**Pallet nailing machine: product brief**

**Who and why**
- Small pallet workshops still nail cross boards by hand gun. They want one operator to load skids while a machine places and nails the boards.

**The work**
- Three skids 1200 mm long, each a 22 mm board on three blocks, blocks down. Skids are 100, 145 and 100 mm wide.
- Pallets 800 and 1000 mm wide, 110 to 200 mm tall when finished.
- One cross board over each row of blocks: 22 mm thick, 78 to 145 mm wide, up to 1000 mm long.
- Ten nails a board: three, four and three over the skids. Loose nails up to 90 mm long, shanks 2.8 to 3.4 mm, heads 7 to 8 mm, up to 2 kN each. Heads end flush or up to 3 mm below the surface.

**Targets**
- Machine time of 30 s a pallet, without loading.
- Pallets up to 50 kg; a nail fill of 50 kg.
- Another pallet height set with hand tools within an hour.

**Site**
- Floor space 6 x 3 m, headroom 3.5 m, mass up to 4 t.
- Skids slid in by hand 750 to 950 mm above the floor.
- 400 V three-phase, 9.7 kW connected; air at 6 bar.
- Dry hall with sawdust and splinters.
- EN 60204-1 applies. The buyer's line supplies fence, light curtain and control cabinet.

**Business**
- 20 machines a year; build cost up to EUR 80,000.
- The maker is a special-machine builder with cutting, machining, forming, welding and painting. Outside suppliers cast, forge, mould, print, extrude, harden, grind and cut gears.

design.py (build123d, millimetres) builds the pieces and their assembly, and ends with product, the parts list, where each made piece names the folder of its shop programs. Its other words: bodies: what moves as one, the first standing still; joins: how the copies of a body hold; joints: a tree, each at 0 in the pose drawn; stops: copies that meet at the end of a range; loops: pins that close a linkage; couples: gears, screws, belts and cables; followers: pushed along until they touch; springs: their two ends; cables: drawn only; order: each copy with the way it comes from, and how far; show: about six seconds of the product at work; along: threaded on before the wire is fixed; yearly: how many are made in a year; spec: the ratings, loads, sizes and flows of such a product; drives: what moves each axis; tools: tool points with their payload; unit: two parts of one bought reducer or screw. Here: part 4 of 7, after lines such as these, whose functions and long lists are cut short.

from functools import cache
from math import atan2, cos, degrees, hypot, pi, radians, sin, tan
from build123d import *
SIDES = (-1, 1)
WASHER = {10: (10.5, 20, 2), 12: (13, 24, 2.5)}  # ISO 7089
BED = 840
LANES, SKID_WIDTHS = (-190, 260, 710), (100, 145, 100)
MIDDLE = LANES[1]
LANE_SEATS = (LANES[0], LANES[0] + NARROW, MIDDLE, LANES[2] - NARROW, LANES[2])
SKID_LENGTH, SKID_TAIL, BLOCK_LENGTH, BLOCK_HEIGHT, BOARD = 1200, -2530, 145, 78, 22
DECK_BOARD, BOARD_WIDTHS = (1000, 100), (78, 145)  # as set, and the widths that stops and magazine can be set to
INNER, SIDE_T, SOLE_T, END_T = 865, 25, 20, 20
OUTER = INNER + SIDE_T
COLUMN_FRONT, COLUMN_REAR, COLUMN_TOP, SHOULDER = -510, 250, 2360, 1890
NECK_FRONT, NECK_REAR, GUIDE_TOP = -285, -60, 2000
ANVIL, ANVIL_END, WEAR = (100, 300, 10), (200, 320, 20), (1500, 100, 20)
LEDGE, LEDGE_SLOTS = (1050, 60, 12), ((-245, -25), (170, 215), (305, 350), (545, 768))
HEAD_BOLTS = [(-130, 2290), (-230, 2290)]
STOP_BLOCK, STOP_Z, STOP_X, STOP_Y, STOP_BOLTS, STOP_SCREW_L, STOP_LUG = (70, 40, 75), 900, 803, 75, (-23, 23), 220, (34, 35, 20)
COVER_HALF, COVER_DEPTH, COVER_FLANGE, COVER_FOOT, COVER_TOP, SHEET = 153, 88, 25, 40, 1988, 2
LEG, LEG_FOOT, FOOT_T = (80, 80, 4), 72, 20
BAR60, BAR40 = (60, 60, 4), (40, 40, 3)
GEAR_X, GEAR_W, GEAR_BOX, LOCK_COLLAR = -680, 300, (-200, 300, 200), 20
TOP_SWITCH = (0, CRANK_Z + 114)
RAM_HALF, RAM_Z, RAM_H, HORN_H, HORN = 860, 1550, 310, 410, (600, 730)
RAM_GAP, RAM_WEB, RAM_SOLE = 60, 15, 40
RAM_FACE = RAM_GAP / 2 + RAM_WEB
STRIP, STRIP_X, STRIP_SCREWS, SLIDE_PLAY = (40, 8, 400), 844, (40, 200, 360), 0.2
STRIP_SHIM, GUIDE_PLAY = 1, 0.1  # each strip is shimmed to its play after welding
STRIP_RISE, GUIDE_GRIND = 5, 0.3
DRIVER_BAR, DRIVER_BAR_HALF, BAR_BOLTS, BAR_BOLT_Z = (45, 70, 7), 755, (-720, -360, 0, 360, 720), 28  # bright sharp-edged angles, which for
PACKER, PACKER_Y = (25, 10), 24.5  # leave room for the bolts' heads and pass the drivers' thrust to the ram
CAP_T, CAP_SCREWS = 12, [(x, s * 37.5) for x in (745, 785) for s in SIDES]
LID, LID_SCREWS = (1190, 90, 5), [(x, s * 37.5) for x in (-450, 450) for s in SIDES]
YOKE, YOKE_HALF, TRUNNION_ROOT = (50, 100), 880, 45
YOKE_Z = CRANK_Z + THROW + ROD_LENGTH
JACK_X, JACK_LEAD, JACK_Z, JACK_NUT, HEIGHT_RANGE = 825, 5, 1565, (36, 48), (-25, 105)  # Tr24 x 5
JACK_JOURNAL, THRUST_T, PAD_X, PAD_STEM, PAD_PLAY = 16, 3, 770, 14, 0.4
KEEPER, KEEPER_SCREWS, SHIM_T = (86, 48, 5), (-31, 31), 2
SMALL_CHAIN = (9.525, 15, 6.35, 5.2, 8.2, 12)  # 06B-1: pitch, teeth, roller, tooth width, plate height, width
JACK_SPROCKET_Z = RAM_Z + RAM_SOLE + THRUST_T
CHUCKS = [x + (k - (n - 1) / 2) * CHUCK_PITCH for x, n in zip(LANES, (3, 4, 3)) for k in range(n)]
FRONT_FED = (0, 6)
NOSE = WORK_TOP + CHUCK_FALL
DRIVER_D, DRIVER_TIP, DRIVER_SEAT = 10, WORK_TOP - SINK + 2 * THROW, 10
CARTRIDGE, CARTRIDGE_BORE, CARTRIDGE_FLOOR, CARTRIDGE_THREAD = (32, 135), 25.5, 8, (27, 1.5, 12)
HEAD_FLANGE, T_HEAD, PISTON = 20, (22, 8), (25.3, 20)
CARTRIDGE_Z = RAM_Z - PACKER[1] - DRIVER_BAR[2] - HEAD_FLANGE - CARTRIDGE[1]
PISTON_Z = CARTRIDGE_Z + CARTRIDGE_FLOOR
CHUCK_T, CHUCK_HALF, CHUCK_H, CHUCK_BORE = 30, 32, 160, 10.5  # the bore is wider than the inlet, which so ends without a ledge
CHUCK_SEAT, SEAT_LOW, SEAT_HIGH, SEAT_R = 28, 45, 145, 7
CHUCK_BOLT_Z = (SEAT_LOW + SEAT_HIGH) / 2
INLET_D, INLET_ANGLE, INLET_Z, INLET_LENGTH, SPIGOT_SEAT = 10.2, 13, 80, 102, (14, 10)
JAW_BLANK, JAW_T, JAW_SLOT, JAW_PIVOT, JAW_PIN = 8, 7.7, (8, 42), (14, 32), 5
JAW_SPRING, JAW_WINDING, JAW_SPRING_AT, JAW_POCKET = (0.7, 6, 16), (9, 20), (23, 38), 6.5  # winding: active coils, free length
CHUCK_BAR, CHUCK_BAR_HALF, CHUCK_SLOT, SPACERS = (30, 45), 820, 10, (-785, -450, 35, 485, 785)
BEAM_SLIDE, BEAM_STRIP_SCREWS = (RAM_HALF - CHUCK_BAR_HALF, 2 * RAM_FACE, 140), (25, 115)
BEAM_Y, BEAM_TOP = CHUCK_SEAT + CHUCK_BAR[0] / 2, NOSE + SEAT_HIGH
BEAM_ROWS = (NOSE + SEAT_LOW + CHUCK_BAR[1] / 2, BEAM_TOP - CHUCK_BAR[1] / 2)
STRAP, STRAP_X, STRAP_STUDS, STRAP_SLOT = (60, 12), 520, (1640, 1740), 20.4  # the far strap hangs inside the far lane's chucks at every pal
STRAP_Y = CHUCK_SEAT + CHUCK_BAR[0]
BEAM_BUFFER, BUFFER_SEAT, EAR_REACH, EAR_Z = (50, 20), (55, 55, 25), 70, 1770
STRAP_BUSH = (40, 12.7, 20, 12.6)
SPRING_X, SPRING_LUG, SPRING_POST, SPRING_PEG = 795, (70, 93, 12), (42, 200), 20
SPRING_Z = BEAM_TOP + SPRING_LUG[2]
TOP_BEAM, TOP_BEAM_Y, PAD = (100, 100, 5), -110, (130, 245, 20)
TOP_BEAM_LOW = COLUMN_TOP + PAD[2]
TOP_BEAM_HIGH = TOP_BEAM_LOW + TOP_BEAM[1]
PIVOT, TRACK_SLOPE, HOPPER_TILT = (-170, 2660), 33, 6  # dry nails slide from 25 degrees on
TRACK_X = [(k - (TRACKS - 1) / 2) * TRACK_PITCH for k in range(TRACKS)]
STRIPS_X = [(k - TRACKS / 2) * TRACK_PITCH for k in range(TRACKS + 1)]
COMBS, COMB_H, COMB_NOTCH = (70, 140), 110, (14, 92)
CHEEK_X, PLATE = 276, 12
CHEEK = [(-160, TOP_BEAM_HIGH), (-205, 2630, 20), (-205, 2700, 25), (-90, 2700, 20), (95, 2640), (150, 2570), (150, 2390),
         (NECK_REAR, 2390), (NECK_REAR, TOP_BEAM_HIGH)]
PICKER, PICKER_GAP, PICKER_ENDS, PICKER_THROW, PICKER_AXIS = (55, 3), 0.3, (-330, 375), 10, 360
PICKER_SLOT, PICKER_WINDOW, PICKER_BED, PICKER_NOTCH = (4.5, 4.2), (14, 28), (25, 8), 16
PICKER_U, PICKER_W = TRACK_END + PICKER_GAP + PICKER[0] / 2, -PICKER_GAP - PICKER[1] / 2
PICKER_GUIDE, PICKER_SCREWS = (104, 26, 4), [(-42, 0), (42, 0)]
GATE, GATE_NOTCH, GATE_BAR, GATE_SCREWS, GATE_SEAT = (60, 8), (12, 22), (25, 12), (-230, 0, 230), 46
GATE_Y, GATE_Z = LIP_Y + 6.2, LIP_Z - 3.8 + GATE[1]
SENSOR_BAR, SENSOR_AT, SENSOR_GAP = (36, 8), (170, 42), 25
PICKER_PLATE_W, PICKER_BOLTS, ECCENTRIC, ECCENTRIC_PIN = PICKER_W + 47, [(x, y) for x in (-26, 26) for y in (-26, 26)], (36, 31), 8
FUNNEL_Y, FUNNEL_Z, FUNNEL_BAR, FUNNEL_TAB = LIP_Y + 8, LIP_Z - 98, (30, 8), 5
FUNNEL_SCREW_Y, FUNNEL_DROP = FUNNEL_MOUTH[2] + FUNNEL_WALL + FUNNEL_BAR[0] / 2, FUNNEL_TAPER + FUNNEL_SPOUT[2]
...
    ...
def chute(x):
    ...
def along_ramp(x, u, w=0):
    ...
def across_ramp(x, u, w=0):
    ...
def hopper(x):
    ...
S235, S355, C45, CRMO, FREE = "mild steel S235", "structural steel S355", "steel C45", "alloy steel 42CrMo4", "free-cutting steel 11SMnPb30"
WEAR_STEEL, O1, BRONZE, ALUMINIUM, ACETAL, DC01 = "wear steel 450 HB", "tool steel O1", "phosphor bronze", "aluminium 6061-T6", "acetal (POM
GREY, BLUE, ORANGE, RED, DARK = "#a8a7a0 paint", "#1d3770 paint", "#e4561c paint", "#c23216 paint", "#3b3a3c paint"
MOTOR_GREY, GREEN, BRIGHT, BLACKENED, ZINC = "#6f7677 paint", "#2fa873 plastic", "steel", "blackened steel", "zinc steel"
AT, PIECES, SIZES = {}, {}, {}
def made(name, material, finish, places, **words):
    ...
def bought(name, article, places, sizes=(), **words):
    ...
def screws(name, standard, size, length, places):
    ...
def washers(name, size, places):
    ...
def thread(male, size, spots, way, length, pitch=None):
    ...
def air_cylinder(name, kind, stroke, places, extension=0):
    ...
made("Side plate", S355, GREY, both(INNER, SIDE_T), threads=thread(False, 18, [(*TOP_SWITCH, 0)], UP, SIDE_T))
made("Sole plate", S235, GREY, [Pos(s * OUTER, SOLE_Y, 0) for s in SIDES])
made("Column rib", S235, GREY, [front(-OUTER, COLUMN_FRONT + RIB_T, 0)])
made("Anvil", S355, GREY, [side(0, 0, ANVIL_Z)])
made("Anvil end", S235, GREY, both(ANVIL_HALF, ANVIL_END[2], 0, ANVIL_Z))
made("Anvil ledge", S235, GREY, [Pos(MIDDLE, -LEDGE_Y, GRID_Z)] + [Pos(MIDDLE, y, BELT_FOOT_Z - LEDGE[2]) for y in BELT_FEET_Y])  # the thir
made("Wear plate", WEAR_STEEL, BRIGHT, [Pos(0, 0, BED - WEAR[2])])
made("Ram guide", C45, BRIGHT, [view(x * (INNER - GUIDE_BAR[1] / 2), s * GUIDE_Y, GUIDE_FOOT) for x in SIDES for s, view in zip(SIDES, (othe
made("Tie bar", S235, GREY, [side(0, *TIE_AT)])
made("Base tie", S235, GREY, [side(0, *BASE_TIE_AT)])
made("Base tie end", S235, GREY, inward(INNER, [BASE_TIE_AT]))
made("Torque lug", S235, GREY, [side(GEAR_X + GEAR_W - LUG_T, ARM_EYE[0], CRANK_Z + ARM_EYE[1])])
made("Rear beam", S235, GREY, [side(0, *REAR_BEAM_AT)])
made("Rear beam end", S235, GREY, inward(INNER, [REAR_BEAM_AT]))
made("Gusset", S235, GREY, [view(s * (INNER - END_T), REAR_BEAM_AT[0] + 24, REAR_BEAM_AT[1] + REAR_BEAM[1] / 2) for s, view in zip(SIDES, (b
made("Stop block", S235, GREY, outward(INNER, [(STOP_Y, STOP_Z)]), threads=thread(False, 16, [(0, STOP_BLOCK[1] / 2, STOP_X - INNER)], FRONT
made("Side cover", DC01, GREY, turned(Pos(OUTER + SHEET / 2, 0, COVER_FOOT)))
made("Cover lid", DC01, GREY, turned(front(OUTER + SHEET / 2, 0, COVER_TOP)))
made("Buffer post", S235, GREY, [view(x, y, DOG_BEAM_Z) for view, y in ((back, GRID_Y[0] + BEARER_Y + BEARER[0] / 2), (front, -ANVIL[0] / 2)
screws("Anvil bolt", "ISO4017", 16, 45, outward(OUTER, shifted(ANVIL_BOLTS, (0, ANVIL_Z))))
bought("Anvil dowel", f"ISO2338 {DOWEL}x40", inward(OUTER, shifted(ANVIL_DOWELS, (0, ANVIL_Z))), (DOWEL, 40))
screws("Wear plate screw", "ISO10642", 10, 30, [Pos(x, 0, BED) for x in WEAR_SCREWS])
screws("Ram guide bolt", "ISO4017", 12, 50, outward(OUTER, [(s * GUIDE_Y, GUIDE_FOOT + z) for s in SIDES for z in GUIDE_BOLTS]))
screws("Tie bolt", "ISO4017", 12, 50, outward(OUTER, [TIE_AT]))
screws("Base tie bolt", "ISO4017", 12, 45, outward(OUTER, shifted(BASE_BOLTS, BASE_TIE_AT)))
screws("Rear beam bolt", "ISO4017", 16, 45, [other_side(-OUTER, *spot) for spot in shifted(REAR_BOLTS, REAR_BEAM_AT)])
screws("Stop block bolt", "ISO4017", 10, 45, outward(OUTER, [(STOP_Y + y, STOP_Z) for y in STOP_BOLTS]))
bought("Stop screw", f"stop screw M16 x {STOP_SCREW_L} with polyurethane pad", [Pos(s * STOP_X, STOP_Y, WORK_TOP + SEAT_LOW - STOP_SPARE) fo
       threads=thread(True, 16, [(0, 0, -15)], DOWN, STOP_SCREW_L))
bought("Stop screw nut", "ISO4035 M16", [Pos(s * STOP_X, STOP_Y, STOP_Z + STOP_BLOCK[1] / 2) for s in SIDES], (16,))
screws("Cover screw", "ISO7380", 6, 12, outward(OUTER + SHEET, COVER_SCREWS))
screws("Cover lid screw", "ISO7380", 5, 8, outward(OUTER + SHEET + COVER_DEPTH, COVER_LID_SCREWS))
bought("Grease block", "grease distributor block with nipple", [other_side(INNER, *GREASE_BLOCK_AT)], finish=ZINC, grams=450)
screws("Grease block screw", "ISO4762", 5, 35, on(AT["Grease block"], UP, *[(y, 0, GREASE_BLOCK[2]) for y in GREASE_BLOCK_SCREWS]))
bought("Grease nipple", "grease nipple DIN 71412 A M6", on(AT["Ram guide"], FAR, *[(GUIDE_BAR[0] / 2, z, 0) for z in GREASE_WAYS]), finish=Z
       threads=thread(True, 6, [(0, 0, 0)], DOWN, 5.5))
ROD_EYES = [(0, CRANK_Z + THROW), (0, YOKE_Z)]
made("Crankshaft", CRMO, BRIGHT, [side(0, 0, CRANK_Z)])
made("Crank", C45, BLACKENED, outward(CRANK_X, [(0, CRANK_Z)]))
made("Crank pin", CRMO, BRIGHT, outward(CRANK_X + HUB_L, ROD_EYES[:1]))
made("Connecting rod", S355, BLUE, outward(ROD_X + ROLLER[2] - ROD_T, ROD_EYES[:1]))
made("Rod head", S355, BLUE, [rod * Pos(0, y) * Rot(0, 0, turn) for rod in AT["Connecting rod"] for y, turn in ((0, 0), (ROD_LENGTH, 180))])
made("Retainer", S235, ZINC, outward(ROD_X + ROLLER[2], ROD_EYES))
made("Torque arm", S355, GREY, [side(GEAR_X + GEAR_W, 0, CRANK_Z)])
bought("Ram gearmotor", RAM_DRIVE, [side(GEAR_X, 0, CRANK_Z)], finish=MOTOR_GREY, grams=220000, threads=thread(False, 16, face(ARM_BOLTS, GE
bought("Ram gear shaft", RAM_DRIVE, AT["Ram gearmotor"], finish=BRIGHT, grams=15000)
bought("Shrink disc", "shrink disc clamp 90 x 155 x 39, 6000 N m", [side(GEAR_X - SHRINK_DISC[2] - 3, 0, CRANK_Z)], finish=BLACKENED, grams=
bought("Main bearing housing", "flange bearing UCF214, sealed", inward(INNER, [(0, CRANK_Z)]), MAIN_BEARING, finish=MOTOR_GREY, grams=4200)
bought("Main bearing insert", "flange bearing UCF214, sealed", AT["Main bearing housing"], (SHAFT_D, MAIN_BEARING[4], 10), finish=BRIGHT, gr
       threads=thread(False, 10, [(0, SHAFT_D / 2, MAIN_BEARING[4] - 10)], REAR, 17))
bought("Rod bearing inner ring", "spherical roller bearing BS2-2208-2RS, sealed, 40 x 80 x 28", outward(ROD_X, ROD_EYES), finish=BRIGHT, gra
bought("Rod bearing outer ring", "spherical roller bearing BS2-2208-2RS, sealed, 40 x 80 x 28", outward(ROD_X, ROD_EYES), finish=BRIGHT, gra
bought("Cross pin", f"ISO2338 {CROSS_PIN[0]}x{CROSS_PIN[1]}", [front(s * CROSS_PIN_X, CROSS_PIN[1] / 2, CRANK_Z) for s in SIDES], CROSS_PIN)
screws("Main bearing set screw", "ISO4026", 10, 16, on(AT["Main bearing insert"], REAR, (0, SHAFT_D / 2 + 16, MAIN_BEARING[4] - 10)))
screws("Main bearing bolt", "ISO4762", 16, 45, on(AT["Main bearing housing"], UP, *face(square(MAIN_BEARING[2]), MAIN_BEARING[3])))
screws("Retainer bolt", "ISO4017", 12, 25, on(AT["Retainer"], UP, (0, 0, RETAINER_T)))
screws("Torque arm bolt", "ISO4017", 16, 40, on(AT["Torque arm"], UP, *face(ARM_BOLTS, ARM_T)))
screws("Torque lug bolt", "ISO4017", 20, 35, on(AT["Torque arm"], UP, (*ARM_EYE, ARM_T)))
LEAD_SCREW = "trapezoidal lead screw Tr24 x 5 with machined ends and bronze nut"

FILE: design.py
made("Ram web", S355, BLUE, [front(0, y, RAM_Z) for y in (-RAM_GAP / 2, RAM_FACE)])
made("Ram sole", S355, BLUE, [Pos(0, 0, RAM_Z)])
made("Ram cap", S235, BLUE, turned(Pos(JACK_X, 0, RAM_Z + HORN_H)))
made("Ram lid", S235, BLUE, [Pos(0, 0, RAM_Z + RAM_H)])
bought("Guide shim", f"laminated peel shim {STRIP_SHIM} thick, {STRIP[0]} x {STRIP[2]}", turned(*[front(s * STRIP_X, -RAM_FACE, RAM_Z + STRIP_RISE) for s in SIDES]), (STRIP[2], STRIP_SCREWS),
       finish=BRIGHT, material=DC01)
made("Guide strip", BRONZE, "bronze", [place * Pos(0, 0, STRIP_SHIM) for place in AT["Guide shim"]])
made("Yoke", S355, BLUE, [side(0, 0, YOKE_Z)])
made("Trunnion", S355, BRIGHT, outward(YOKE_HALF, ROD_EYES[1:]))
made("Yoke pad", ACETAL, "white plastic", turned(*[front(s * PAD_X, -YOKE[0] / 2, YOKE_Z) for s in SIDES]))
made("Thrust washer", BRONZE, "bronze", turned(Pos(JACK_X, 0, RAM_Z + RAM_SOLE)))
made("Bar packer", S235, BLUE, [side(0, s * PACKER_Y, RAM_Z - PACKER[1] / 2) for s in SIDES])
made("Driver bar", S235, ORANGE, turned(side(0, -RAM_FACE - DRIVER_BAR[2], RAM_Z - PACKER[1] - DRIVER_BAR[2])))
bought("Height screw", LEAD_SCREW, turned(Pos(JACK_X, 0, JACK_Z)), finish=BLACKENED, grams=1250, threads=thread(True, 16, [(0, 0, 404)], UP, 17))
bought("Height nut", LEAD_SCREW, turned(Pos(JACK_X, 0, YOKE_Z - YOKE[1] / 2)), finish="bronze", grams=240)
made("Nut keeper", S355, ZINC, AT["Height nut"])
screws("Keeper screw", "ISO4762", 8, 16, on(AT["Nut keeper"], DOWN, *[(x, 0, -KEEPER[2]) for x in KEEPER_SCREWS]))
bought("Shim ring", "shim rings DIN 988 16 x 22, packed to suit the cap", turned(Pos(JACK_X, 0, RAM_Z + HORN_H - SHIM_T)), (JACK_JOURNAL + 0.1, 22, SHIM_T), finish=BRIGHT, material=C45)
bought("Height sprocket", "sprocket 06B-1, 15 teeth, bore 16", [Pos(s * JACK_X, 0, JACK_SPROCKET_Z + SMALL_CHAIN[5] / 2) for s in SIDES], (SMALL_CHAIN, JACK_JOURNAL, 20, 5),
       finish=BLACKENED, material=C45, threads=thread(False, 5, [(0, JACK_JOURNAL / 2, 10)], REAR, 8))
bought("Height chain", "roller chain 06B-1, 362 links", [Pos(0, 0, JACK_SPROCKET_Z + SMALL_CHAIN[5] / 2)], (SMALL_CHAIN, 2 * JACK_X), finish=BLACKENED, grams=1400)
bought("Height lock nut", "ISO4035 M16", turned(Pos(JACK_X, 0, RAM_Z + HORN_H + CAP_T)), (16,))
screws("Height sprocket screw", "ISO4026", 5, 8, on(AT["Height sprocket"], REAR, (0, JACK_JOURNAL / 2 + 8, 10)))
screws("Height nut screw", "ISO4026", 6, 8, [back(s * JACK_X, JACK_NUT[0] / 2 + 8, YOKE_Z + (JACK_NUT[1] - YOKE[1]) / 2) for s in SIDES])
screws("Ram cap screw", "ISO4762", 8, 25, turned(*[Pos(x, y, RAM_Z + HORN_H + CAP_T) for x, y in CAP_SCREWS]))
screws("Ram lid screw", "ISO7380", 6, 16, on(AT["Ram lid"], UP, *face(LID_SCREWS, LID[2])))
screws("Guide strip screw", "ISO10642", 6, 20, on(AT["Guide strip"], UP, *[(0, z, STRIP[1]) for z in STRIP_SCREWS]))
screws("Driver bar screw", "ISO4762", 12, 20, turned(*[front(x, -RAM_FACE - DRIVER_BAR[2], RAM_Z + BAR_BOLT_Z) for x in BAR_BOLTS]))

# Drivers and chucks
made("Driver", O1, BRIGHT, [Pos(x, 0, DRIVER_TIP) for x in CHUCKS])
made("Driver piston", CRMO, BRIGHT, [Pos(x, 0, PISTON_Z) for x in CHUCKS])
made("Cartridge", FREE, BLACKENED, [Pos(x, 0, CARTRIDGE_Z) for x in CHUCKS], threads=thread(False, CARTRIDGE_THREAD[0], [(0, 0, CARTRIDGE[1])], DOWN, CARTRIDGE_THREAD[2] + 3, CARTRIDGE_THREAD[1]))
made("Cartridge head", C45, BLACKENED, [Pos(x, 0, CARTRIDGE_Z + CARTRIDGE[1]) for x in CHUCKS], threads=thread(True, CARTRIDGE_THREAD[0], [(0, 0, -3)], DOWN, CARTRIDGE_THREAD[2] - 3, CARTRIDGE_THREAD[1]))
bought("Driver bolt", "T-slot bolt DIN 787 M12 x 14, cut to 23", [Pos(x, 0, RAM_Z - PACKER[1]) for x in CHUCKS], finish=BLACKENED, material=CRMO, threads=thread(True, 12, [(0, 0, -6)], DOWN, 17))
bought("Disc springs", "stack of 56 disc springs DIN 2093 A25 in 28 pairs, 99.4 free, 2.4 kN fitted", [Pos(x, 0, PISTON_Z + PISTON[1]) for x in CHUCKS], finish=BLACKENED, grams=246)
made("Stack pin", "hardened shaft steel", BRIGHT, AT["Disc springs"])
made("Chuck", CRMO, BLACKENED, [(other_side if k in FRONT_FED else side)(x, 0, NOSE) for k, x in enumerate(CHUCKS)])
made("Jaw", O1, BLACKENED, [view(x, 0, NOSE) for x in CHUCKS for view in (other_side, side)])

made("Jaw spring", "spring steel", BRIGHT, on(AT["Jaw"], REAR, (*JAW_SPRING_AT, 0)))
bought("Jaw pin", f"ISO2338 {JAW_PIN}x{CHUCK_T}", [side(x - CHUCK_T / 2, s * JAW_PIVOT[0], NOSE + JAW_PIVOT[1]) for x in CHUCKS for s in SIDES], (JAW_PIN, CHUCK_T))
made("Tube spigot", FREE, ZINC, on(AT["Chuck"], (sin(radians(INLET_ANGLE)), cos(radians(INLET_ANGLE)), 0), (*on_inlet(INLET_LENGTH), 0)))
made("Chuck bar", S235, BLUE, [side(0, BEAM_Y, z) for z in BEAM_ROWS])
made("Bar spacer", S235, BLUE, [Pos(x, BEAM_Y, NOSE + CHUCK_BOLT_Z - CHUCK_SLOT / 2) for x in SPACERS])
made("Beam slide", S235, BLUE, turned(Pos(RAM_HALF - BEAM_SLIDE[0] / 2, 0, BEAM_TOP - BEAM_SLIDE[2])))
bought("Beam shim", f"laminated peel shim {STRIP_SHIM} thick, {STRIP[0]} x {BEAM_SLIDE[2]}", turned(*[front(s * STRIP_X, -RAM_FACE, BEAM_TOP - BEAM_SLIDE[2]) for s in SIDES]),
       (BEAM_SLIDE[2], BEAM_STRIP_SCREWS), finish=BRIGHT, material=DC01)
made("Beam strip", BRONZE, "bronze", [place * Pos(0, 0, STRIP_SHIM) for place in AT["Beam shim"]])
screws("Beam strip screw", "ISO10642", 6, 20, on(AT["Beam strip"], UP, *[(0, z, STRIP[1]) for z in BEAM_STRIP_SCREWS]))
made("Stop lug", S235, BLUE, [Pos(s * STOP_X, STRAP_Y + STOP_LUG[1] / 2, NOSE + SEAT_LOW) for s in SIDES])
made("Spring lug", S235, BLUE, [Pos(s * SPRING_X, 0, BEAM_TOP) for s in SIDES])
made("Spring post", S235, ZINC, [Pos(s * SPRING_X, 0, SPRING_Z) for s in SIDES])
made("Beam spring", "spring steel", BLACKENED, AT["Spring post"])
made("Spring peg", FREE, ZINC, [Pos(s * SPRING_X, 0, RAM_Z - SPRING_PEG) for s in SIDES])
made("Strap", S355, ZINC, [view(s * STRAP_X, STRAP_Y + STRAP[1] / 2, BEAM_ROWS[0]) for s, view in zip(SIDES, (back, front))])
made("Buffer seat", S235, BLUE, [Pos(s * (STRAP_X - EAR_REACH), RAM_FACE + BUFFER_SEAT[1] / 2, EAR_Z - BEAM_BUFFER[1]) for s in SIDES])
bought("Beam buffer", "rubber buffer 50 x 20 with M10 stud and steel face, 4 kN", AT["Buffer seat"], finish="black rubber", grams=110, threads=thread(True, 10, [(0, 0, 0)], DOWN, BUFFER_SEAT[2]))
made("Strap bush", BRONZE, "bronze", [back(s * STRAP_X, RAM_FACE, z) for s in SIDES for z in STRAP_STUDS])
bought("Strap washer", "washer ISO 7093 M12, 13 x 37 x 3", on(AT["Strap bush"], UP, (0, 0, STRAP_BUSH[1] + STRAP_BUSH[3])), (13, 37, 3), finish=ZINC, material=S235)
bought("Chuck washer", "washer DIN 6340 M8, 8.4 x 23 x 4", [back(x, STRAP_Y, NOSE + CHUCK_BOLT_Z) for x in CHUCKS], (8.4, 23, 4), finish=BLACKENED, material=C45)
bought("Chuck lock washer", "wedge-locking washer pair DIN 25201 M8, 8.7 x 13.5 x 2.5", on(AT["Chuck washer"], UP, (0, 0, 4)), (8.7, 13.5, 2.5), finish=ZINC, material=C45)
screws("Strap bush bolt", "ISO4017", 12, 45, on(AT["Strap washer"], UP, (0, 0, 3)))
screws("Strap bolt", "ISO4017", 12, 35, [back(s * STRAP_X, STRAP_Y + STRAP[1], z) for s in SIDES for z in BEAM_ROWS])
screws("Chuck screw", "ISO4762", 8, 45, on(AT["Chuck lock washer"], UP, (0, 0, 2.5)))
screws("Spring post screw", "ISO4762", 12, 30, on(AT["Spring lug"], DOWN, (0, 0, 0)))
screws("Spring peg screw", "ISO4762", 10, 35, on(AT["Spring peg"], DOWN, (0, 0, 0)))

# Top beam and nail feeder
HOPPER_DRIVE, PICKER_DRIVE = "helical-worm gear motor 400 V 0.25 kW, 170:1, 8 rpm, with brake and thermal protector", "worm gear motor 400 V 0.09 kW, 20:1, 68 rpm, with brake, thermal protector and encoder"
SWITCH = dict(finish="#3a50b0 plastic", grams=60, threads=thread(True, 18, [(0, 0, 0)], UP, 58))
LIGHT_SENSOR = "laser sensor M18 x 1 with background suppression, 24 V, 10 to 300 mm"
made("Top beam", S235, GREY, [side(0, TOP_BEAM_Y, TOP_BEAM_LOW + TOP_BEAM[1] / 2)])
made("Beam pad", S235, GREY, [Pos(s * (OUTER - PAD[0] / 2), NECK_FRONT + PAD[1] / 2, COLUMN_TOP) for s in SIDES])
made("Beam ear", S235, GREY, both(INNER - END_T, END_T, 0, COLUMN_TOP))
made("Feeder cheek", S235, GREY, both(CHEEK_X, PLATE, 0, PIVOT[1]))
made("Track comb", S235, GREY, [across_track(0, u) for u in COMBS])
made("Track strip", WEAR_STEEL, BRIGHT, [along_track(x, 0) for x in STRIPS_X])
made("Picker", WEAR_STEEL, BRIGHT, [along_track(0, PICKER_U, PICKER_W)])
made("Picker bed", S235, GREY, [along_track(0, PICKER_U + (PICKER[0] - PICKER_BED[0]) / 2, PICKER_W - PICKER[1] / 2)])
made("Picker guide", ACETAL, "white plastic", [place * Rot(0, 0, -TRACK_SLOPE) for place in both(CHEEK_X + PLATE, PICKER_GUIDE[2], *on_track(PICKER_U, PICKER_W))])
made("Nail gate", WEAR_STEEL, BRIGHT, [Pos(0, GATE_Y, GATE_Z)])
made("Gate bar", S235, GREY, [Pos(0, GATE_Y + GATE_SEAT, GATE_Z - GATE[1])])
made("Sensor bar", S235, GREY, [along_track(0, *SENSOR_AT)], threads=thread(False, 18, [(x, 0, 0) for x in TRACK_X], UP, SENSOR_BAR[1]))
made("Funnel bar", S235, GREY, [Pos(0, FUNNEL_Y + FUNNEL_SCREW_Y, FUNNEL_Z + FUNNEL_TAB)])
made("Funnel", "PA12", "#3a50b0 plastic", [Pos(x + PICKER_THROW, FUNNEL_Y, FUNNEL_Z) for x in TRACK_X])
made("Picker bracket", S235, GREY, [along_track(PICKER_AXIS, PICKER_U, PICKER_PLATE_W - 8)])
made("Eccentric", FREE, BLACKENED, [along_track(PICKER_AXIS, PICKER_U, PICKER_PLATE_W - 12) * Rot(0, 180, 0)])
made("Picker cover", DC01, GREY, [side(0, CHEEK[5][0] + SHEET / 2, PICKER_COVER_SCREWS[0])])
made("Lamp arm", S235, GREY, [side(x, *LAMP_AT) for x in (LAMP_X - LAMP_ARM_T, LAMP_X + LAMP[2])])
made("Hopper bracket", S235, GREY, [side(HOPPER_GEAR_X + HOPPER_GEAR_W, *DISC_AT)])
made("Hopper tray", S235, BLUE, [hopper(0)])
made("Hopper comb", S235, DARK, [hopper(0) * Pos(HOPPER_COMB[0], 0) * Rot(0, 90, 0)])
made("Hopper hood", S235, BLUE, [hopper(0)])
made("Hood lid", DC01, DARK, [hopper(0) * HOOD_TOP])
made("Hopper side", S235, BLUE, [hopper(-HOPPER_HALF - HOPPER_SIDE_T), hopper(HOPPER_HALF)])
made("Hopper arm", S235, GREY, [hopper(-HOPPER_OUT), hopper(HOPPER_OUT - HOPPER_ARM_T)], threads=thread(False, 12, face([(0, 0), HOPPER_PIN], 0), UP, HOPPER_ARM_T))
made("Pivot bush", BRONZE, "bronze", outward(CHEEK_X, [PIVOT]) + [other_side(-CHEEK_X, *spot) for spot in (LINK_FOOT, LINK_HEAD)])
made("Hopper link", S235, ORANGE, [side(-CHEEK_X - PLATE, *LINK_FOOT) * Rot(0, 0, LINK_ANGLE)])
made("Crank disc", S235, GREY, [side(DISC_X, *DISC_AT)])
made("Disc hub", S235, GREY, AT["Crank disc"])
made("Disc stud", C45, ORANGE, [side(-HOPPER_OUT, *LINK_FOOT)])
bought("Hopper gearmotor", HOPPER_DRIVE, [side(HOPPER_GEAR_X, *DISC_AT)], finish=MOTOR_GREY, grams=21000, threads=thread(False, 10, face(HOPPER_GEAR_BOLTS, HOPPER_GEAR_W), DOWN, 24))
bought("Hopper gear shaft", HOPPER_DRIVE, AT["Crank disc"], finish=BRIGHT, grams=1100, threads=thread(False, 12, [(0, 0, 1)], UP, 27))
bought("Picker gearmotor", PICKER_DRIVE, [along_track(PICKER_AXIS, PICKER_U, PICKER_PLATE_W)], finish=MOTOR_GREY, grams=5200, threads=thread(False, 6, face(PICKER_BOLTS, 0), UP, 14))
bought("Picker gear shaft", PICKER_DRIVE, AT["Picker gearmotor"], finish=BRIGHT, grams=60)
bought("Eccentric pin", "ISO2338 8x18", on(AT["Eccentric"], UP, (PICKER_THROW, 0, ECCENTRIC[1] - 10)), (8, 18))
bought("Shoulder screw", "shoulder screw ISO 7379 16 x 16, M12", on(AT["Pivot bush"], UP, (0, 0, HOPPER_OUT - CHEEK_X)), finish=BLACKENED, material=CRMO, threads=thread(True, 12, [(0, 0, 0)], DOWN, 18))
bought("Pivot nut", "ISO4035 M12", on([AT["Shoulder screw"][k] for k in (0, 1, 3)], DOWN, (0, 0, -HOPPER_ARM_T)), (12,))
bought("Disc washer", "washer ISO 7093 M12, 13 x 37 x 3", [other_side(DISC_X, *DISC_AT)], (13, 37, 3), finish=BLACKENED, material=S235)
bought("Track sensor", LIGHT_SENSOR, [along_track(x, SENSOR_AT[0], SENSOR_GAP) for x in TRACK_X], **SWITCH)  # its spot falls through the slot unless a head is there
bought("Lamp", "machine lamp LED 24 V 24 W, 1000 long", [side(LAMP_X, *LAMP_AT)], finish="white plastic", grams=2200,
       threads=[t for z, way in ((0, UP), (LAMP[2], DOWN)) for t in thread(False, 6, [(s * 18, 0, z) for s in SIDES], way, 14)])
bought("Junction box", "sensor junction box 24 V, 12 ways, IP65", [Pos(JUNCTION_X, TOP_BEAM_Y, TOP_BEAM_HIGH), side(-BARS_HALF, *BED_BOX_AT)], finish="light grey plastic", grams=450)
bought("Blow valve", "solenoid valve 2/2 G1/4, 24 V 4 W", [Pos(BLOW_X, TOP_BEAM_Y, TOP_BEAM_HIGH)], finish="black plastic", grams=300)
screws("Top beam bolt", "ISO4762", 16, 45, outward(OUTER, HEAD_BOLTS))
screws("Track screw", "ISO10642", 5, 16, [along_track(x, u) for x in STRIPS_X for u in COMBS])
screws("Picker guide screw", "ISO7380", 5, 16, outward(CHEEK_X + PLATE + PICKER_GUIDE[2], [on_track(PICKER_U + u, PICKER_W + w) for u, w in PICKER_SCREWS]))
screws("Funnel screw", "ISO7380", 5, 12, on(AT["Funnel"], DOWN, (0, FUNNEL_SCREW_Y, 0)))
screws("Gate screw", "ISO4762", 6, 20, on(AT["Nail gate"], UP, *[(x, GATE_SEAT, 0) for x in GATE_SCREWS]))
screws("Picker motor screw", "ISO4762", 6, 20, on(AT["Picker bracket"], DOWN, *face(PICKER_BOLTS, 0)))
screws("Eccentric set screw", "ISO4026", 6, 12, on(AT["Eccentric"], REAR, (0, 17.5, 8)))
screws("Picker cover screw", "ISO7380", 6, 12, [back(s * (CHEEK_X + PLATE / 2), CHEEK[5][0] + SHEET, z) for s in SIDES for z in PICKER_COVER_SCREWS])
screws("Lamp screw", "ISO7380", 6, 16, [place for z, way in ((-LAMP_ARM_T, DOWN), (LAMP[2] + LAMP_ARM_T, UP)) for place in on(AT["Lamp"], way, *[(s * 18, 0, z) for s in SIDES])])
screws("Hopper motor bolt", "ISO4017", 10, 30, on(AT["Hopper bracket"], UP, *face(HOPPER_GEAR_BOLTS, PLATE)))
screws("Disc bolt", "ISO4017", 12, 25, on(AT["Disc washer"], UP, (0, 0, 3)))
screws("Disc stud bolt", "ISO4017", 12, 30, [side(DISC_X + PLATE, *LINK_FOOT)])
screws("Hood lid screw", "ISO7380", 5, 6, on(AT["Hood lid"], UP, *face(HOOD_SCREWS, SHEET)))
screws("Box ear screw", "ISO4762", 5, 10, [place for box, ear in (("Junction box", JUNCTION_EARS), ("Blow valve", BLOW_EARS)) for place in on(AT[box], UP, *[(s * ear, 0, 4) for s in SIDES])])

# Bed and feed
FEED_DRIVE = "helical-bevel gear motor 400 V 1.5 kW, 20:1, 72 rpm, hollow shaft 30, with brake, thermal protector and 1024-pulse encoder"
LONG_FEET = [(s * BED_X, y) for s in SIDES for y in BED_LEGS]
FEET = [(s * x, y) for x, y in ((INNER_LEG_X, CROSS_Y[0]), (INNER_LEG_X, CROSS_Y[2]), (CLAMP_LEG_X, CLAMP_LEG_Y), (POST_X, POST_Y)) for s in SIDES]
SMALL_INSERT = dict(sizes=(FEED_SHAFT, FEED_BEARING[4], 6), finish=BRIGHT, grams=320, threads=thread(False, 6, [(0, FEED_SHAFT / 2, FEED_BEARING[4] - 6)], REAR, 7))
RAIL_Z = BED - LANE_RAIL[1] / 2


def beside_runways(offset, y):
    return [view(x + s * offset, y, FEED_Z) for s, x, view in zip(SIDES, RUNWAY_X, (other_side, side))]


made("Bed leg", S235, GREY, [Pos(x, y, LEG_FOOT) for x, y in LONG_FEET])
made("Inner leg", S235, GREY, [Pos(x, y, LEG_FOOT) for x, y in FEET[:4]])
made("Foot plate", S235, GREY, [Pos(x, y, LEG_FOOT - FOOT_T) for x, y in FEET], threads=thread(False, 16, [(0, 0, 0)], UP, FOOT_T))
made("Long foot plate", S235, GREY, [Pos(x, y, LEG_FOOT - FOOT_T) for x, y in LONG_FEET], threads=thread(False, 16, [(0, 0, 0)], UP, FOOT_T))
made("Bed rail", S235, GREY, [front(s * BED_X, BED_RAIL_ENDS[0], FRAME_BOLT_Z) * Rot(0, 0, 90 - 90 * s) for s in SIDES])
made("Low rail", S235, GREY, [front(s * BED_X, BED_LEGS[0] - BED_LEG[1] / 2, LOW_RAIL_Z) for s in SIDES])
made("Cross member", S235, GREY, [side(BED_LEG[0] / 2 - BED_X, y, CROSS_Z) for y in CROSS_Y])
made("Runway", S235, GREY, [front(x, RUNWAY_START, RUNWAY_Z) for x in RUNWAY_X])
made("Runway pad", S235, GREY, [Pos(x, y, CROSS_TOP) for y in CROSS_Y for x in RUNWAY_X])
made("Runway flange", S235, GREY, [back(x, RUNWAY_START, RUNWAY_Z) for x in RUNWAY_X])
made("Bearing hanger", S235, GREY, [side(x - PLATE / 2, HEAD_Y, FEED_Z) for x in RUNWAY_X])
made("Outrigger", S235, GREY, [side(FEED_GEAR_X + PLATE, HEAD_Y, RUNWAY_Z)])
made("Motor hanger", S235, GREY, [side(FEED_GEAR_X, HEAD_Y, FEED_Z)])
made("Take-up rail", S235, GREY, [back(x, BED_END, FEED_Z - s * (TAKE_UP_GAP + TAKE_UP_RAIL[0]) / 2) for x in RUNWAY_X for s in SIDES])
made("Take-up end", S235, GREY, [front(x, BED_END, FEED_Z) for x in RUNWAY_X])
made("Bearer", S235, GREY, [side(GRID_ENDS[0], y + BEARER_Y, GRID_Z - BEARER[1] / 2) for y in GRID_Y])
made("Bearer post", S235, GREY, [Pos(0, 0, RUNWAY_Z - FEED_Z - 15) * place for y in GRID_Y for place in beside_runways(RUNWAY[0] / 2, y + BEARER_Y)])
made("Switch bracket", S235, GREY, [Pos(*HOME_SWITCH, RUNWAY_Z + 10)], threads=thread(False, 18, [(0, 0, 0)], UP, 8))
made("Sled way", "HDPE", GREEN, [view(x, y - WAY[2] / 2, RUNWAY_TOP) for y in WAY_STARTS for x, view in zip(RUNWAY_X, (front, back))])
made("Head shaft", C45, BRIGHT, [side(HEAD_SHAFT_ENDS[0], HEAD_Y, FEED_Z)])
made("Tail shaft", C45, BRIGHT, [side(TAIL_SHAFT_ENDS[0], TAIL_Y, FEED_Z)])
made("Sled", S235, BLUE, [Pos(MIDDLE, SLED_FRONT - SLED[1] / 2, SLED_Z)])
made("Chain lug", S235, BLUE, [side(x, LUG_Y, SLED_Z) for x in CHAINS_X])
made("Sled riser", S235, BLUE, [Pos(MIDDLE, DOG_BEAM_Y, SLED_Z + PLATE)])
made("Dog beam", S235, BLUE, [side(MIDDLE, DOG_BEAM_Y, DOG_BEAM_Z)])
made("Dog foot", S355, BLUE, [Pos(x, DOG_BEAM_Y, DOG_FOOT_Z) for x in LANES])
made("Dog cheek", S355, BLUE, [side(x + s * (PLATE + 1 + DOG_CHEEK_T) / 2, DOG_BEAM_Y, DOG_PIVOT_Z) for x in LANES for s in SIDES])
made("Spring horn", S235, BLUE, [side(x, DOG_BEAM_Y, DOG_PIVOT_Z) for x in LANES])
made("Dog post", S355, BLUE, AT["Spring horn"])
made("Dog", S355, RED, [side(x - 1.5 * PLATE, DOG_BEAM_Y, BED) for x in LANES])
made("Dog face", S355, RED, [front(x, SKID_TAIL, DOG_FACE_Z) for x in LANES])
made("Dog spring", "spring steel", BRIGHT, [back(x + HOOK_X, DOG_BEAM_Y + HOOKS[0][0] - HOOK_REACH, DOG_PIVOT_Z + HOOKS[0][1]) * Rot(0, 0, 90) for x in LANES])
bought("Dog pin", f"ISO2338 {DOG_PIN[0]}x{DOG_PIN[1]}", on(AT["Dog post"], UP, (0, 0, -DOG_PIN[1] / 2)), DOG_PIN)
bought("Hook pin", f"grooved pin with neck DIN 1469 {HOOK_PIN[0]} x {HOOK_PIN[1]}", on(AT["Dog post"], UP, *face(HOOKS, -PLATE / 2)), finish=BRIGHT, material=FREE)
made("Grid flat", S235, GREY, [Pos(0, y, GRID_Z) for y in GRID_Y])
made("Lane rail", S235, GREY, [front(x, -ANVIL[0] / 2 - 1, RAIL_Z) for x in LANE_RAILS_X])
made("Lane fence", S235, GREY, [Pos(x + s * (width / 2 + FENCE_PLAY + FENCE[0] / 2), FENCE_ENDS[0], BED + FENCE[1] / 2) * turn
                                for x, width in zip(LANES, SKID_WIDTHS) for s, turn in zip(SIDES, (HALF_TURN, Rot(180, 0, 0)))])
made("Infeed rail", S235, BLUE, [back(x, BED_END, BED - LANE_RAIL[1]) for x in INFEED_X])
made("Rail foot", S235, GREY, [Pos(x, y, GRID_Z + GRID_FLAT[1]) for x in LANE_RAILS_X for y in (-LEDGE_Y, *GRID_Y)] + [Pos(x - INFEED[0] / 2, y, GRID_Z + GRID_FLAT[1]) for x in INFEED_X for y in GRID_Y]
     + [Pos(MIDDLE + s * (BELT_HALF + BELT_SIDE_T - RAIL_FOOT[0] / 2), y, BELT_FOOT_Z) for s in SIDES for y in BELT_FEET_Y])
washers("Rail washer", 10, on(AT["Rail foot"], DOWN, (0, 0, -GRID_FLAT[1])))

screws("Rail bolt", "ISO4017", 10, 25, on(AT["Rail washer"], UP, (0, 0, WASHER[10][2])))
made("Board stop post", S235, GREY, [side(x, STOP_POST_Y, GRID_Z + LEDGE[2]) for x in BOARD_STOPS])
made("Board stop", S235, GREY, [side(x - s * PLATE, -DECK_BOARD[1] / 2, STOP_FOOT) for s, x in zip(SIDES, BOARD_STOPS)])
made("Sensor tab", S235, GREY, [Pos(place.position.X, BOARD_SENSOR_Y, STOP_FOOT + BOARD_STOP[1]) for place in AT["Board stop"]], threads=thread(False, 18, [(0, 0, 0)], UP, SENSOR_TAB[2]))
washers("Board stop washer", 10, [view(x - s * 1.5 * PLATE, STOP_POST_Y, z) for s, x, view in zip(SIDES, BOARD_STOPS, (side, other_side)) for z in STOP_POST_BOLTS])
screws("Board stop bolt", "ISO4017", 10, 25, on(AT["Board stop washer"], UP, (0, 0, WASHER[10][2])))
bought("Chain guide", f"chain guide for 12B-1, PE in a steel C rail, {CHAIN_GUIDE_ENDS[0] - CHAIN_GUIDE_ENDS[1]} long", [front(x, CHAIN_GUIDE_ENDS[0], CROSS_TOP) for x in CHAINS_X], finish=GREEN, grams=3200)
screws("Chain guide screw", "ISO4762", 5, 20, [Pos(x, y, CROSS_TOP + CHAIN_GUIDE[1] - 6) for x in CHAINS_X for y in CROSS_Y])
bought("Levelling foot", "levelling foot M16, pad 80", [Pos(x, y, 0) for x, y in LONG_FEET + FEET], finish=ZINC, grams=620, threads=thread(True, 16, [(0, 0, 32)], UP, 78))
bought("Foot nut", "ISO4035 M16", on(AT["Long foot plate"] + AT["Foot plate"], DOWN, (0, 0, 0)), (16,))
bought("Feed gearmotor", FEED_DRIVE, [side(FEED_GEAR_X - FEED_GEAR_W, HEAD_Y, FEED_Z)], finish=MOTOR_GREY, grams=36000, threads=thread(False, 10, face(FEED_GEAR_BOLTS, FEED_GEAR_W), DOWN, 24))
bought("Feed gear shaft", FEED_DRIVE, AT["Feed gearmotor"], finish=BRIGHT, grams=1000,
       threads=thread(False, 6, [(0, FEED_SHAFT / 2, -LOCK_COLLAR / 2)], REAR, 7))
bought("Head bearing housing", "flange bearing UCF206, sealed", beside_runways(PLATE / 2, HEAD_Y), FEED_BEARING, finish=MOTOR_GREY, grams=800)
bought("Head bearing insert", "flange bearing UCF206, sealed", AT["Head bearing housing"], **SMALL_INSERT)
bought("Take-up housing", "take-up bearing UCT206, sealed", [side(x, TAIL_Y, FEED_Z) for x in RUNWAY_X], finish=MOTOR_GREY, grams=1000)
bought("Take-up insert", "take-up bearing UCT206, sealed", beside_runways(-16, TAIL_Y), **SMALL_INSERT)
bought("Feed sprocket", "sprocket 12B-1, 25 teeth, bore 30 with keyway", [side(x, y, FEED_Z) for y in (HEAD_Y, TAIL_Y) for x in CHAINS_X], (FEED_CHAIN, FEED_SHAFT, 44, 8),
       finish=BLACKENED, material=C45, threads=thread(False, 8, [(0, FEED_SHAFT / 2, 26.6)], REAR, 15))
bought("Feed chain", f"roller chain 12B-1, {FEED_LINKS} links, with attachment links", [side(x, (HEAD_Y + TAIL_Y) / 2, FEED_Z) for x in CHAINS_X], (FEED_CHAIN, HEAD_Y - TAIL_Y), finish=BLACKENED, grams=7000)
bought("Attachment link", "attachment link plate for chain 12B-1", [view(x, LUG_Y, FEED_Z + pitch_radius(FEED_CHAIN) + FEED_CHAIN[4] / 2) for x in CHAINS_X for view in (other_side, side)],
       finish=BLACKENED, material=C45)
screws("Link screw", "ISO4762", 6, 35, on(AT["Attachment link"][1:3], UP, *[(s * FEED_CHAIN[0], LINK_BOLT_Z, SADDLE[1] / 2) for s in SIDES]))
bought("Link nut", "ISO4032 M6", on(AT["Attachment link"][::3], UP, *[(s * FEED_CHAIN[0], LINK_BOLT_Z, SADDLE[1] / 2) for s in SIDES]), (6, 5.2))
bought("Feed key", "parallel key DIN 6885 A 8 x 7 x 32", [Pos(x, y, FEED_Z - FEED_SHAFT / 2 + KEY_SEAT) for y in (HEAD_Y, TAIL_Y) for x in SPROCKET_KEYS], KEY, finish=BRIGHT, material=C45)
bought("Gear key", f"parallel key DIN 6885 A 8 x 7 x {MOTOR_KEY_L}", [Pos(MOTOR_KEY, HEAD_Y, FEED_Z - FEED_SHAFT / 2 + KEY_SEAT)], (*KEY[:2], MOTOR_KEY_L), finish=BRIGHT, material=C45)
bought("Buffer", "rubber buffer 30 x 30 with M8 stud", on(AT["Buffer post"], UP, (0, 0, BUFFER_POST)), finish="black rubber", grams=45, threads=thread(True, 8, [(0, 0, 0)], DOWN, 12))
bought("Position switch", "inductive switch M18 x 1, 24 V", aim(DOWN, (*HOME_SWITCH, DOG_BEAM_Z - DOG_BEAM[1] / 2 - 3)) + [side(-OUTER, *TOP_SWITCH)], **SWITCH)
bought("Outer skid", "pallet skid 1200 x 100, spruce", [Pos(x, SKID_TAIL, BED) for x in LANES[::2]], SKID_WIDTHS[:1], finish="spruce", material="spruce", prop=True)
bought("Middle skid", "pallet skid 1200 x 145, spruce", [Pos(MIDDLE, SKID_TAIL, BED)], SKID_WIDTHS[1:2], finish="spruce", material="spruce", prop=True)
screws("Runway bolt", "ISO4762", 10, 25, [front(x + b, RUNWAY_START, RUNWAY_Z) for x in RUNWAY_X for b in RUNWAY_BOLTS])
screws("Way screw", "ISO10642", 6, 40, [Pos(x, y - s, RUNWAY_TOP + WAY[1]) for y in WAY_STARTS for x in RUNWAY_X for s in WAY_SCREWS])
screws("Head bearing bolt", "ISO4762", 10, 25, on(AT["Head bearing housing"], UP, *face(square(FEED_BEARING[2]), FEED_BEARING[3])))
screws("Insert set screw", "ISO4026", 6, 8, on(AT["Head bearing insert"] + AT["Take-up insert"], REAR, (0, FEED_SHAFT / 2 + 8, FEED_BEARING[4] - 6)))
screws("Feed gear set screw", "ISO4026", 6, 8, on(AT["Feed gear shaft"], REAR, (0, FEED_SHAFT / 2 + 8, -LOCK_COLLAR / 2)))
screws("Sprocket set screw", "ISO4026", 8, 16, on(AT["Feed sprocket"], REAR, (0, FEED_SHAFT / 2 + 16, 26.6)))
screws("Feed motor bolt", "ISO4762", 10, 30, on(AT["Motor hanger"], UP, *face(FEED_GEAR_BOLTS, PLATE)))
bought("Tension bolt", f"ROD M{TENSION_ROD[0]}x{TENSION_ROD[1]}", [front(x, TAIL_Y - TAKE_UP_WINDOW[0] + TAKE_UP_WINDOW[1] - 1 - TENSION_ROD[1], FEED_Z) for x in RUNWAY_X], TENSION_ROD)
bought("Tension nut", "ISO4035 M16", [view(x, y, FEED_Z) for x in RUNWAY_X for view, y in (
    (back, TAIL_Y - TAKE_UP_WINDOW[0]), (front, TAIL_Y - TAKE_UP_NOSE[0]), (back, BED_END), (front, BED_END - PLATE))], (16,))
screws("Dog screw", "ISO7380", 10, 25, on(AT["Dog"], DOWN, *[(0, z - BED, 0) for z in DOG_BOLTS]))
screws("Dog foot bolt", "ISO4017", 10, 30, on(AT["Dog foot"], UP, *[(x, 0, PLATE) for x in DOG_FOOT_BOLTS]))
screws("Grid screw", "ISO4762", 8, 25, on(AT["Grid flat"], UP, *[(x, BEARER_Y, GRID_FLAT[1]) for x in GRID_SCREWS]))

# Guide frame
ROD_SPOTS = [(y, RODS_Z) for y in RODS_Y]
made("Frame tube", S235, GREY, [front(s * FRAME_X, FRAME_ENDS[0], BED_TOP + FRAME_TUBE[1] / 2) for s in SIDES])
made("Frame lug", S235, GREY, both(FRAME_X + FRAME_TUBE[0] / 2, 6, sum(FRAME_BOLTS) / 2, FRAME_BOLT_Z))
made("Frame strap", S235, GREY, both(FRAME_X + FRAME_TUBE[0] / 2, 6, FRAME_STRAP_Y, FRAME_BOLT_Z))
made("Frame eye", S235, GREY, both(FRAME_X + FRAME_TUBE[0] / 2, PLATE, *HINGE_AT))
made("Frame boss", S235, GREY, outward(INNER, [HINGE_AT]))
made("Rear guide", S235, GREY, [other_side(0, REAR_GUIDE_Y, FRAME_TOP)], threads=thread(False, 18, [(REAR_GUIDE_Y - UPRIGHTS_Y[1], 0, -x) for x in LANE_SEATS], REAR, GUIDE[2]))
made("Guide end", S235, GREY, both(GUIDE_HALF, GUIDE_END_T, REAR_GUIDE_Y, FRAME_TOP))
made("Front guide", S235, GREY, [side(0, FRAME_ENDS[1], FRAME_TOP)])
made("Hanger bar", S235, GREY, [Pos(0, FRAME_ENDS[1], HANGER_Z)])
made("Front upright", S235, BLUE, [Pos(x, UPRIGHTS_Y[0], CRADLE_TOP) for x in RAILS_X])
made("Upright head", S235, BLUE, [Pos(x, UPRIGHTS_Y[0], HANGER_Z - UPRIGHT_HEAD[2]) for x in RAILS_X])
made("Rear upright", S235, BLUE, [Pos(x, UPRIGHTS_Y[1], CRADLE_TOP) for x in RAILS_X])
made("Cradle rail", S235, BLUE, [front(x, UPRIGHTS_Y[1] + 20, CRADLE_Z) for x in RAILS_X])
made("Near rod plate", S235, GREY, [other_side(-ROD_PLATE_X, RODS_MID, RODS_Z)])
made("Far rod plate", S235, GREY, [side(ROD_PLATE_X, RODS_MID, RODS_Z)])
made("Rod block", S235, GREY, inward(ROD_PLATE_X, ROD_SPOTS))
made("Cross rod", "hardened shaft steel", BRIGHT, [side(CROSS_ROD_START, *spot) for spot in ROD_SPOTS])
made("Finger", S235, ORANGE, [side(x, *spot) for spot in ROD_SPOTS for x in FINGERS_X])
made("Finger hub", S235, ORANGE, [place * Pos(0, 0, FINGER[2]) for place in AT["Finger"]])
made("Side clamp", S235, ORANGE, [side(CLAMP_X, RODS_MID, RODS_Z)])
made("Finger shoe", S235, ORANGE, [Pos(x, y, RODS_Z - FINGER[1] - PLATE) * Rot(0, 0, 0 if y > RODS_MID else 180)
                                   for x, y in [(x, y) for y in RODS_Y for x in FINGERS_X] + [(CLAMP_X, y) for y in RODS_Y]])
made("Clamp rib", S235, ORANGE, [Pos(CLAMP_X + PLATE, RODS_MID, RODS_Z + 36 - CLAMP_RIB[1])])
made("Clamp hub", S235, ORANGE, [side(CLAMP_X + PLATE, *spot) for spot in ROD_SPOTS])
made("Clamp bush", BRONZE, "bronze", AT["Rod block"])
air_cylinder("Side clamp", BORE_40, CLAMP_STROKE, [other_side(ROD_PLATE_X + ROD_PLATE[2], RODS_MID, RODS_Z) * Rot(0, 0, 90)], ROD_EXTENSION)
screws("Frame screw", "ISO4762", 8, 16, outward(FRAME_X + FRAME_TUBE[0] / 2 + 6, [(y, FRAME_BOLT_Z) for y in FRAME_BOLTS] + [(FRAME_STRAP_Y, z) for z in FRAME_STRAP_BOLTS]))
screws("Frame eye bolt", "ISO4017", 12, 60, outward(FRAME_X + FRAME_TUBE[0] / 2 + PLATE, [HINGE_AT]))
screws("Upright screw", "ISO7380", 10, 25, [Pos(x, y, z) for y, z in zip(UPRIGHTS_Y, (HANGER_Z + HANGER_BAR[1], FRAME_TOP + GUIDE[2])) for x in RAILS_X])
screws("Rod block screw", "ISO4762", 8, 35, outward(ROD_PLATE_X + ROD_PLATE[2], [(y + b, RODS_Z) for y in RODS_Y for b in BLOCK_SCREWS]))
screws("Rod set screw", "ISO4026", 10, 16, on(AT["Clamp hub"], REAR, (0, CROSS_ROD / 2 + 16, CLAMP_HUB[1] / 2)))
screws("Finger screw", "ISO4762", 10, 16, on(AT["Finger hub"], REAR, (0, CROSS_ROD / 2 + 16, FINGER_HUB[1] - 18)))
screws("Side clamp cylinder screw", "ISO4762", 6, 20, on(AT["Side clamp cylinder"], UP, *face(square(BORE_40[2]), ROD_PLATE[2])))

# Clamp frame and hold-downs
SHELF_Z = CLAMP_BAR_Z - HOLD_DROP
HOLD_TOP = SHELF_Z + SHELF[2] + BORE_32[3] + HOLD_STROKE  # hoses and leads cross above the cylinders
made("Clamp leg", S235, GREY, [Pos(x, y, LEG_FOOT) for x, y in FEET[4:6]])
made("Leg cap", S235, GREY, [Pos(x, y, CLAMP_TOP - 5) for x, y in FEET[4:6]] + [Pos(x, y, MAGAZINE_TOP) for x, y in FEET[6:]])
made("Leg lug", S235, GREY, both(BARS_HALF, SIDE_BAR_T, *HINGE_AT))
made("Side bar", S235, GREY, both(BARS_HALF, SIDE_BAR_T))
made("Brace", S235, GREY, both(BARS_HALF, SIDE_BAR_T))
made("Clamp bar", S235, GREY, [side(-BARS_HALF, y, CLAMP_BAR_Z) for y in CLAMP_BARS])
made("Low bar", S235, GREY, [side(-BARS_HALF, CLAMP_BARS[0], z) for z in LOW_BARS])
made("Bar clamp", ALUMINIUM, ORANGE, [side(x + SHELF[0] / 2 + HOLD_ARM_T, y, CLAMP_BAR_Z) * Rot(0, 0, 90 - 90 * way) for x, y, way in HOLD_DOWNS])
made("Clamp cap", ALUMINIUM, ORANGE, AT["Bar clamp"])
made("Hold-down arm", S235, GREY, [(side if way > 0 else other_side)(x + (SHELF[0] + HOLD_ARM_T) / 2, y, CLAMP_BAR_Z) for x, y, way in HOLD_DOWNS])
made("Cylinder shelf", S235, GREY, [Pos(x, y + way * HOLD_REACH, SHELF_Z) for x, y, way in HOLD_DOWNS])
made("Hold-down pad", ALUMINIUM, "aluminium", [place * Pos(0, 0, SHELF[2] - BORE_32[5] - HOLD_PAD[1]) for place in AT["Cylinder shelf"]])
air_cylinder("Hold-down", BORE_32, HOLD_STROKE, [place * Pos(0, 0, SHELF[2]) * Rot(180, 0, 0) for place in AT["Cylinder shelf"]])
screws("Clamp frame bolt", "ISO4017", 12, 35, inward(BARS_HALF, SIDE_BAR_BOLTS + BRACE_BOLTS))
screws("Clamp screw", "ISO4762", 10, 65, on(AT["Clamp cap"], NEAR, *[(-HOLD_CLAMP[1], z, HOLD_CLAMP[2] / 2) for z in CLAMP_SCREWS]))
screws("Hold-down arm screw", "ISO4762", 8, 25, [other_side(x + SHELF[0] / 2, y + way * u, CLAMP_BAR_Z + z) for x, y, way in HOLD_DOWNS for u, z in ARM_SCREWS])
screws("Hold-down cylinder screw", "ISO4762", 6, 20, on(AT["Cylinder shelf"], DOWN, *face(square(BORE_32[2]), 0)))

# Board magazine
LIFT_SCREW = "trapezoidal lead screw Tr24 x 5 with collar, hexagon and square steel nut"
STACK_PLATES_X, MAGAZINE_SPOTS = (MIDDLE - STACK_HALF - DIVIDER_T, MIDDLE + STACK_HALF), [(POST_Y, z) for z in MAGAZINE_BOLTS]
made("Magazine post", S235, GREY, [Pos(x, y, LEG_FOOT) for x, y in FEET[6:]])
made("Post sleeve", S235, GREY, outward(INNER - LEG[0], MAGAZINE_SPOTS))
made("Prop sleeve", S235, GREY, [Pos(*PROP_AT)], threads=thread(False, 18, [(0, RUNWAY[1] / 2, PROP_SWITCH_Z)], FRONT, RUNWAY[2]))
made("Prop floor", S235, GREY, [Pos(*PROP_AT) * Pos(0, 0, -PROP_FLOOR_T)])
bought("Ram prop", "screw prop, steel, 660 to 810 long, 10 kN", [Pos(*PROP_AT)], finish=RED, grams=6000)
bought("Prop switch", "fail-safe inductive switch M18 x 1, 24 V, two channels", on(AT["Prop sleeve"], REAR, (0, RUNWAY[1] / 2 - 5, PROP_SWITCH_Z)), **SWITCH)
made("Stub post", S235, GREY, [Pos(s * POST_X, STUB_Y, REAR_RAILS_Z[1] + LEG[1] / 2) * Rot(0, 0, 90 - 90 * s) for s in SIDES])
made("Magazine rail", S235, GREY, [front(s * POST_X, POST_Y - LEG[1] / 2, z) * Rot(0, 0, 90 - 90 * s) for s in SIDES for z in REAR_RAILS_Z])
made("Outfeed member", S235, GREY, [side(LEG[0] / 2 - POST_X, POST_Y, BELT_FOOT_Z - LEG[1] / 2)])
made("Tray beam", S235, GREY, [side(-HORN_X, *on_ramp(u, TRAY_TOP + BAR60[1] / 2)) * Rot(0, 0, RAMP) for u in TRAY_BEAMS])
made("Upper beam", S235, GREY, [side(0, *UPPER_BEAM_AT)])
made("Magazine channel", S235, GREY, [front(s * INNER, POST_Y - LEG[1] / 2, CHANNEL_Z + CHANNEL[0] / 2) * Rot(0, 0, 90 * s) for s in SIDES])
made("Chute horn", S235, DARK, both(HORN_X, HORN_T))
made("Chute bar", S235, GREY, [side(0, *spot) for spot in CHUTE_BAR_SPOTS])
made("Divider", S235, DARK, [chute(x) for x in DIVIDERS_X])
made("Stack plate", S235, DARK, [side(x) for x in STACK_PLATES_X])
made("Divider collar", S235, DARK, [side(x - COLLAR[1], *spot) * Rot(0, 0, turn) for plates, bars in ((DIVIDERS_X, 2), (STACK_PLATES_X, 3)) for x in plates
                                    for spot, turn in zip(CHUTE_BAR_SPOTS[:bars], (180 + CHUTE_ANGLE, 180 + CHUTE_ANGLE, -90))])
made("Board slide", S235, GREY, [side(x, STACK_REAR + SLIDE[1] / 2, SLIDE_FOOT) for x in SLIDES_X])
made("Stack guide", S235, GREY, [side(MIDDLE + s * (STACK_HALF - SLIDE[0] / 2), STACK_GUIDE_Y, STACK_GUIDE_FOOT) for s in SIDES])
made("Guide lug", S235, GREY, [side(x, *spot) * Rot(0, 0, turn) for x in (MIDDLE - STACK_HALF, MIDDLE + STACK_HALF - GUIDE_LUG[2]) for spot, turn in zip(GUIDE_LUG_SPOTS, (0, CHUTE_ANGLE))])
washers("Guide washer", 10, [Pos(MIDDLE, 0, 0) * place for place in outward(STACK_HALF + DIVIDER_T, GUIDE_LUG_SPOTS)])
screws("Guide bolt", "ISO4017", 10, 25, on(AT["Guide washer"], UP, (0, 0, WASHER[10][2])))
made("Magazine tray", S235, GREY, [across_ramp(MIDDLE, TRAY_END)])
made("Pusher gib", "HDPE", GREEN, [across_ramp(MIDDLE + s * GIB_X, TRAY_END - GIB[2] / 2, TRAY_W) * Rot(0, 90 + 90 * s, 0) for s in SIDES])
made("Board pusher", S235, BLUE, [along_ramp(MIDDLE, PUSHER_FACE)])
made("Step bar", S235, BLUE, [along_ramp(MIDDLE + s * STEP_X, PUSHER_FACE + STEP_BAR[1] / 2) for s in SIDES])
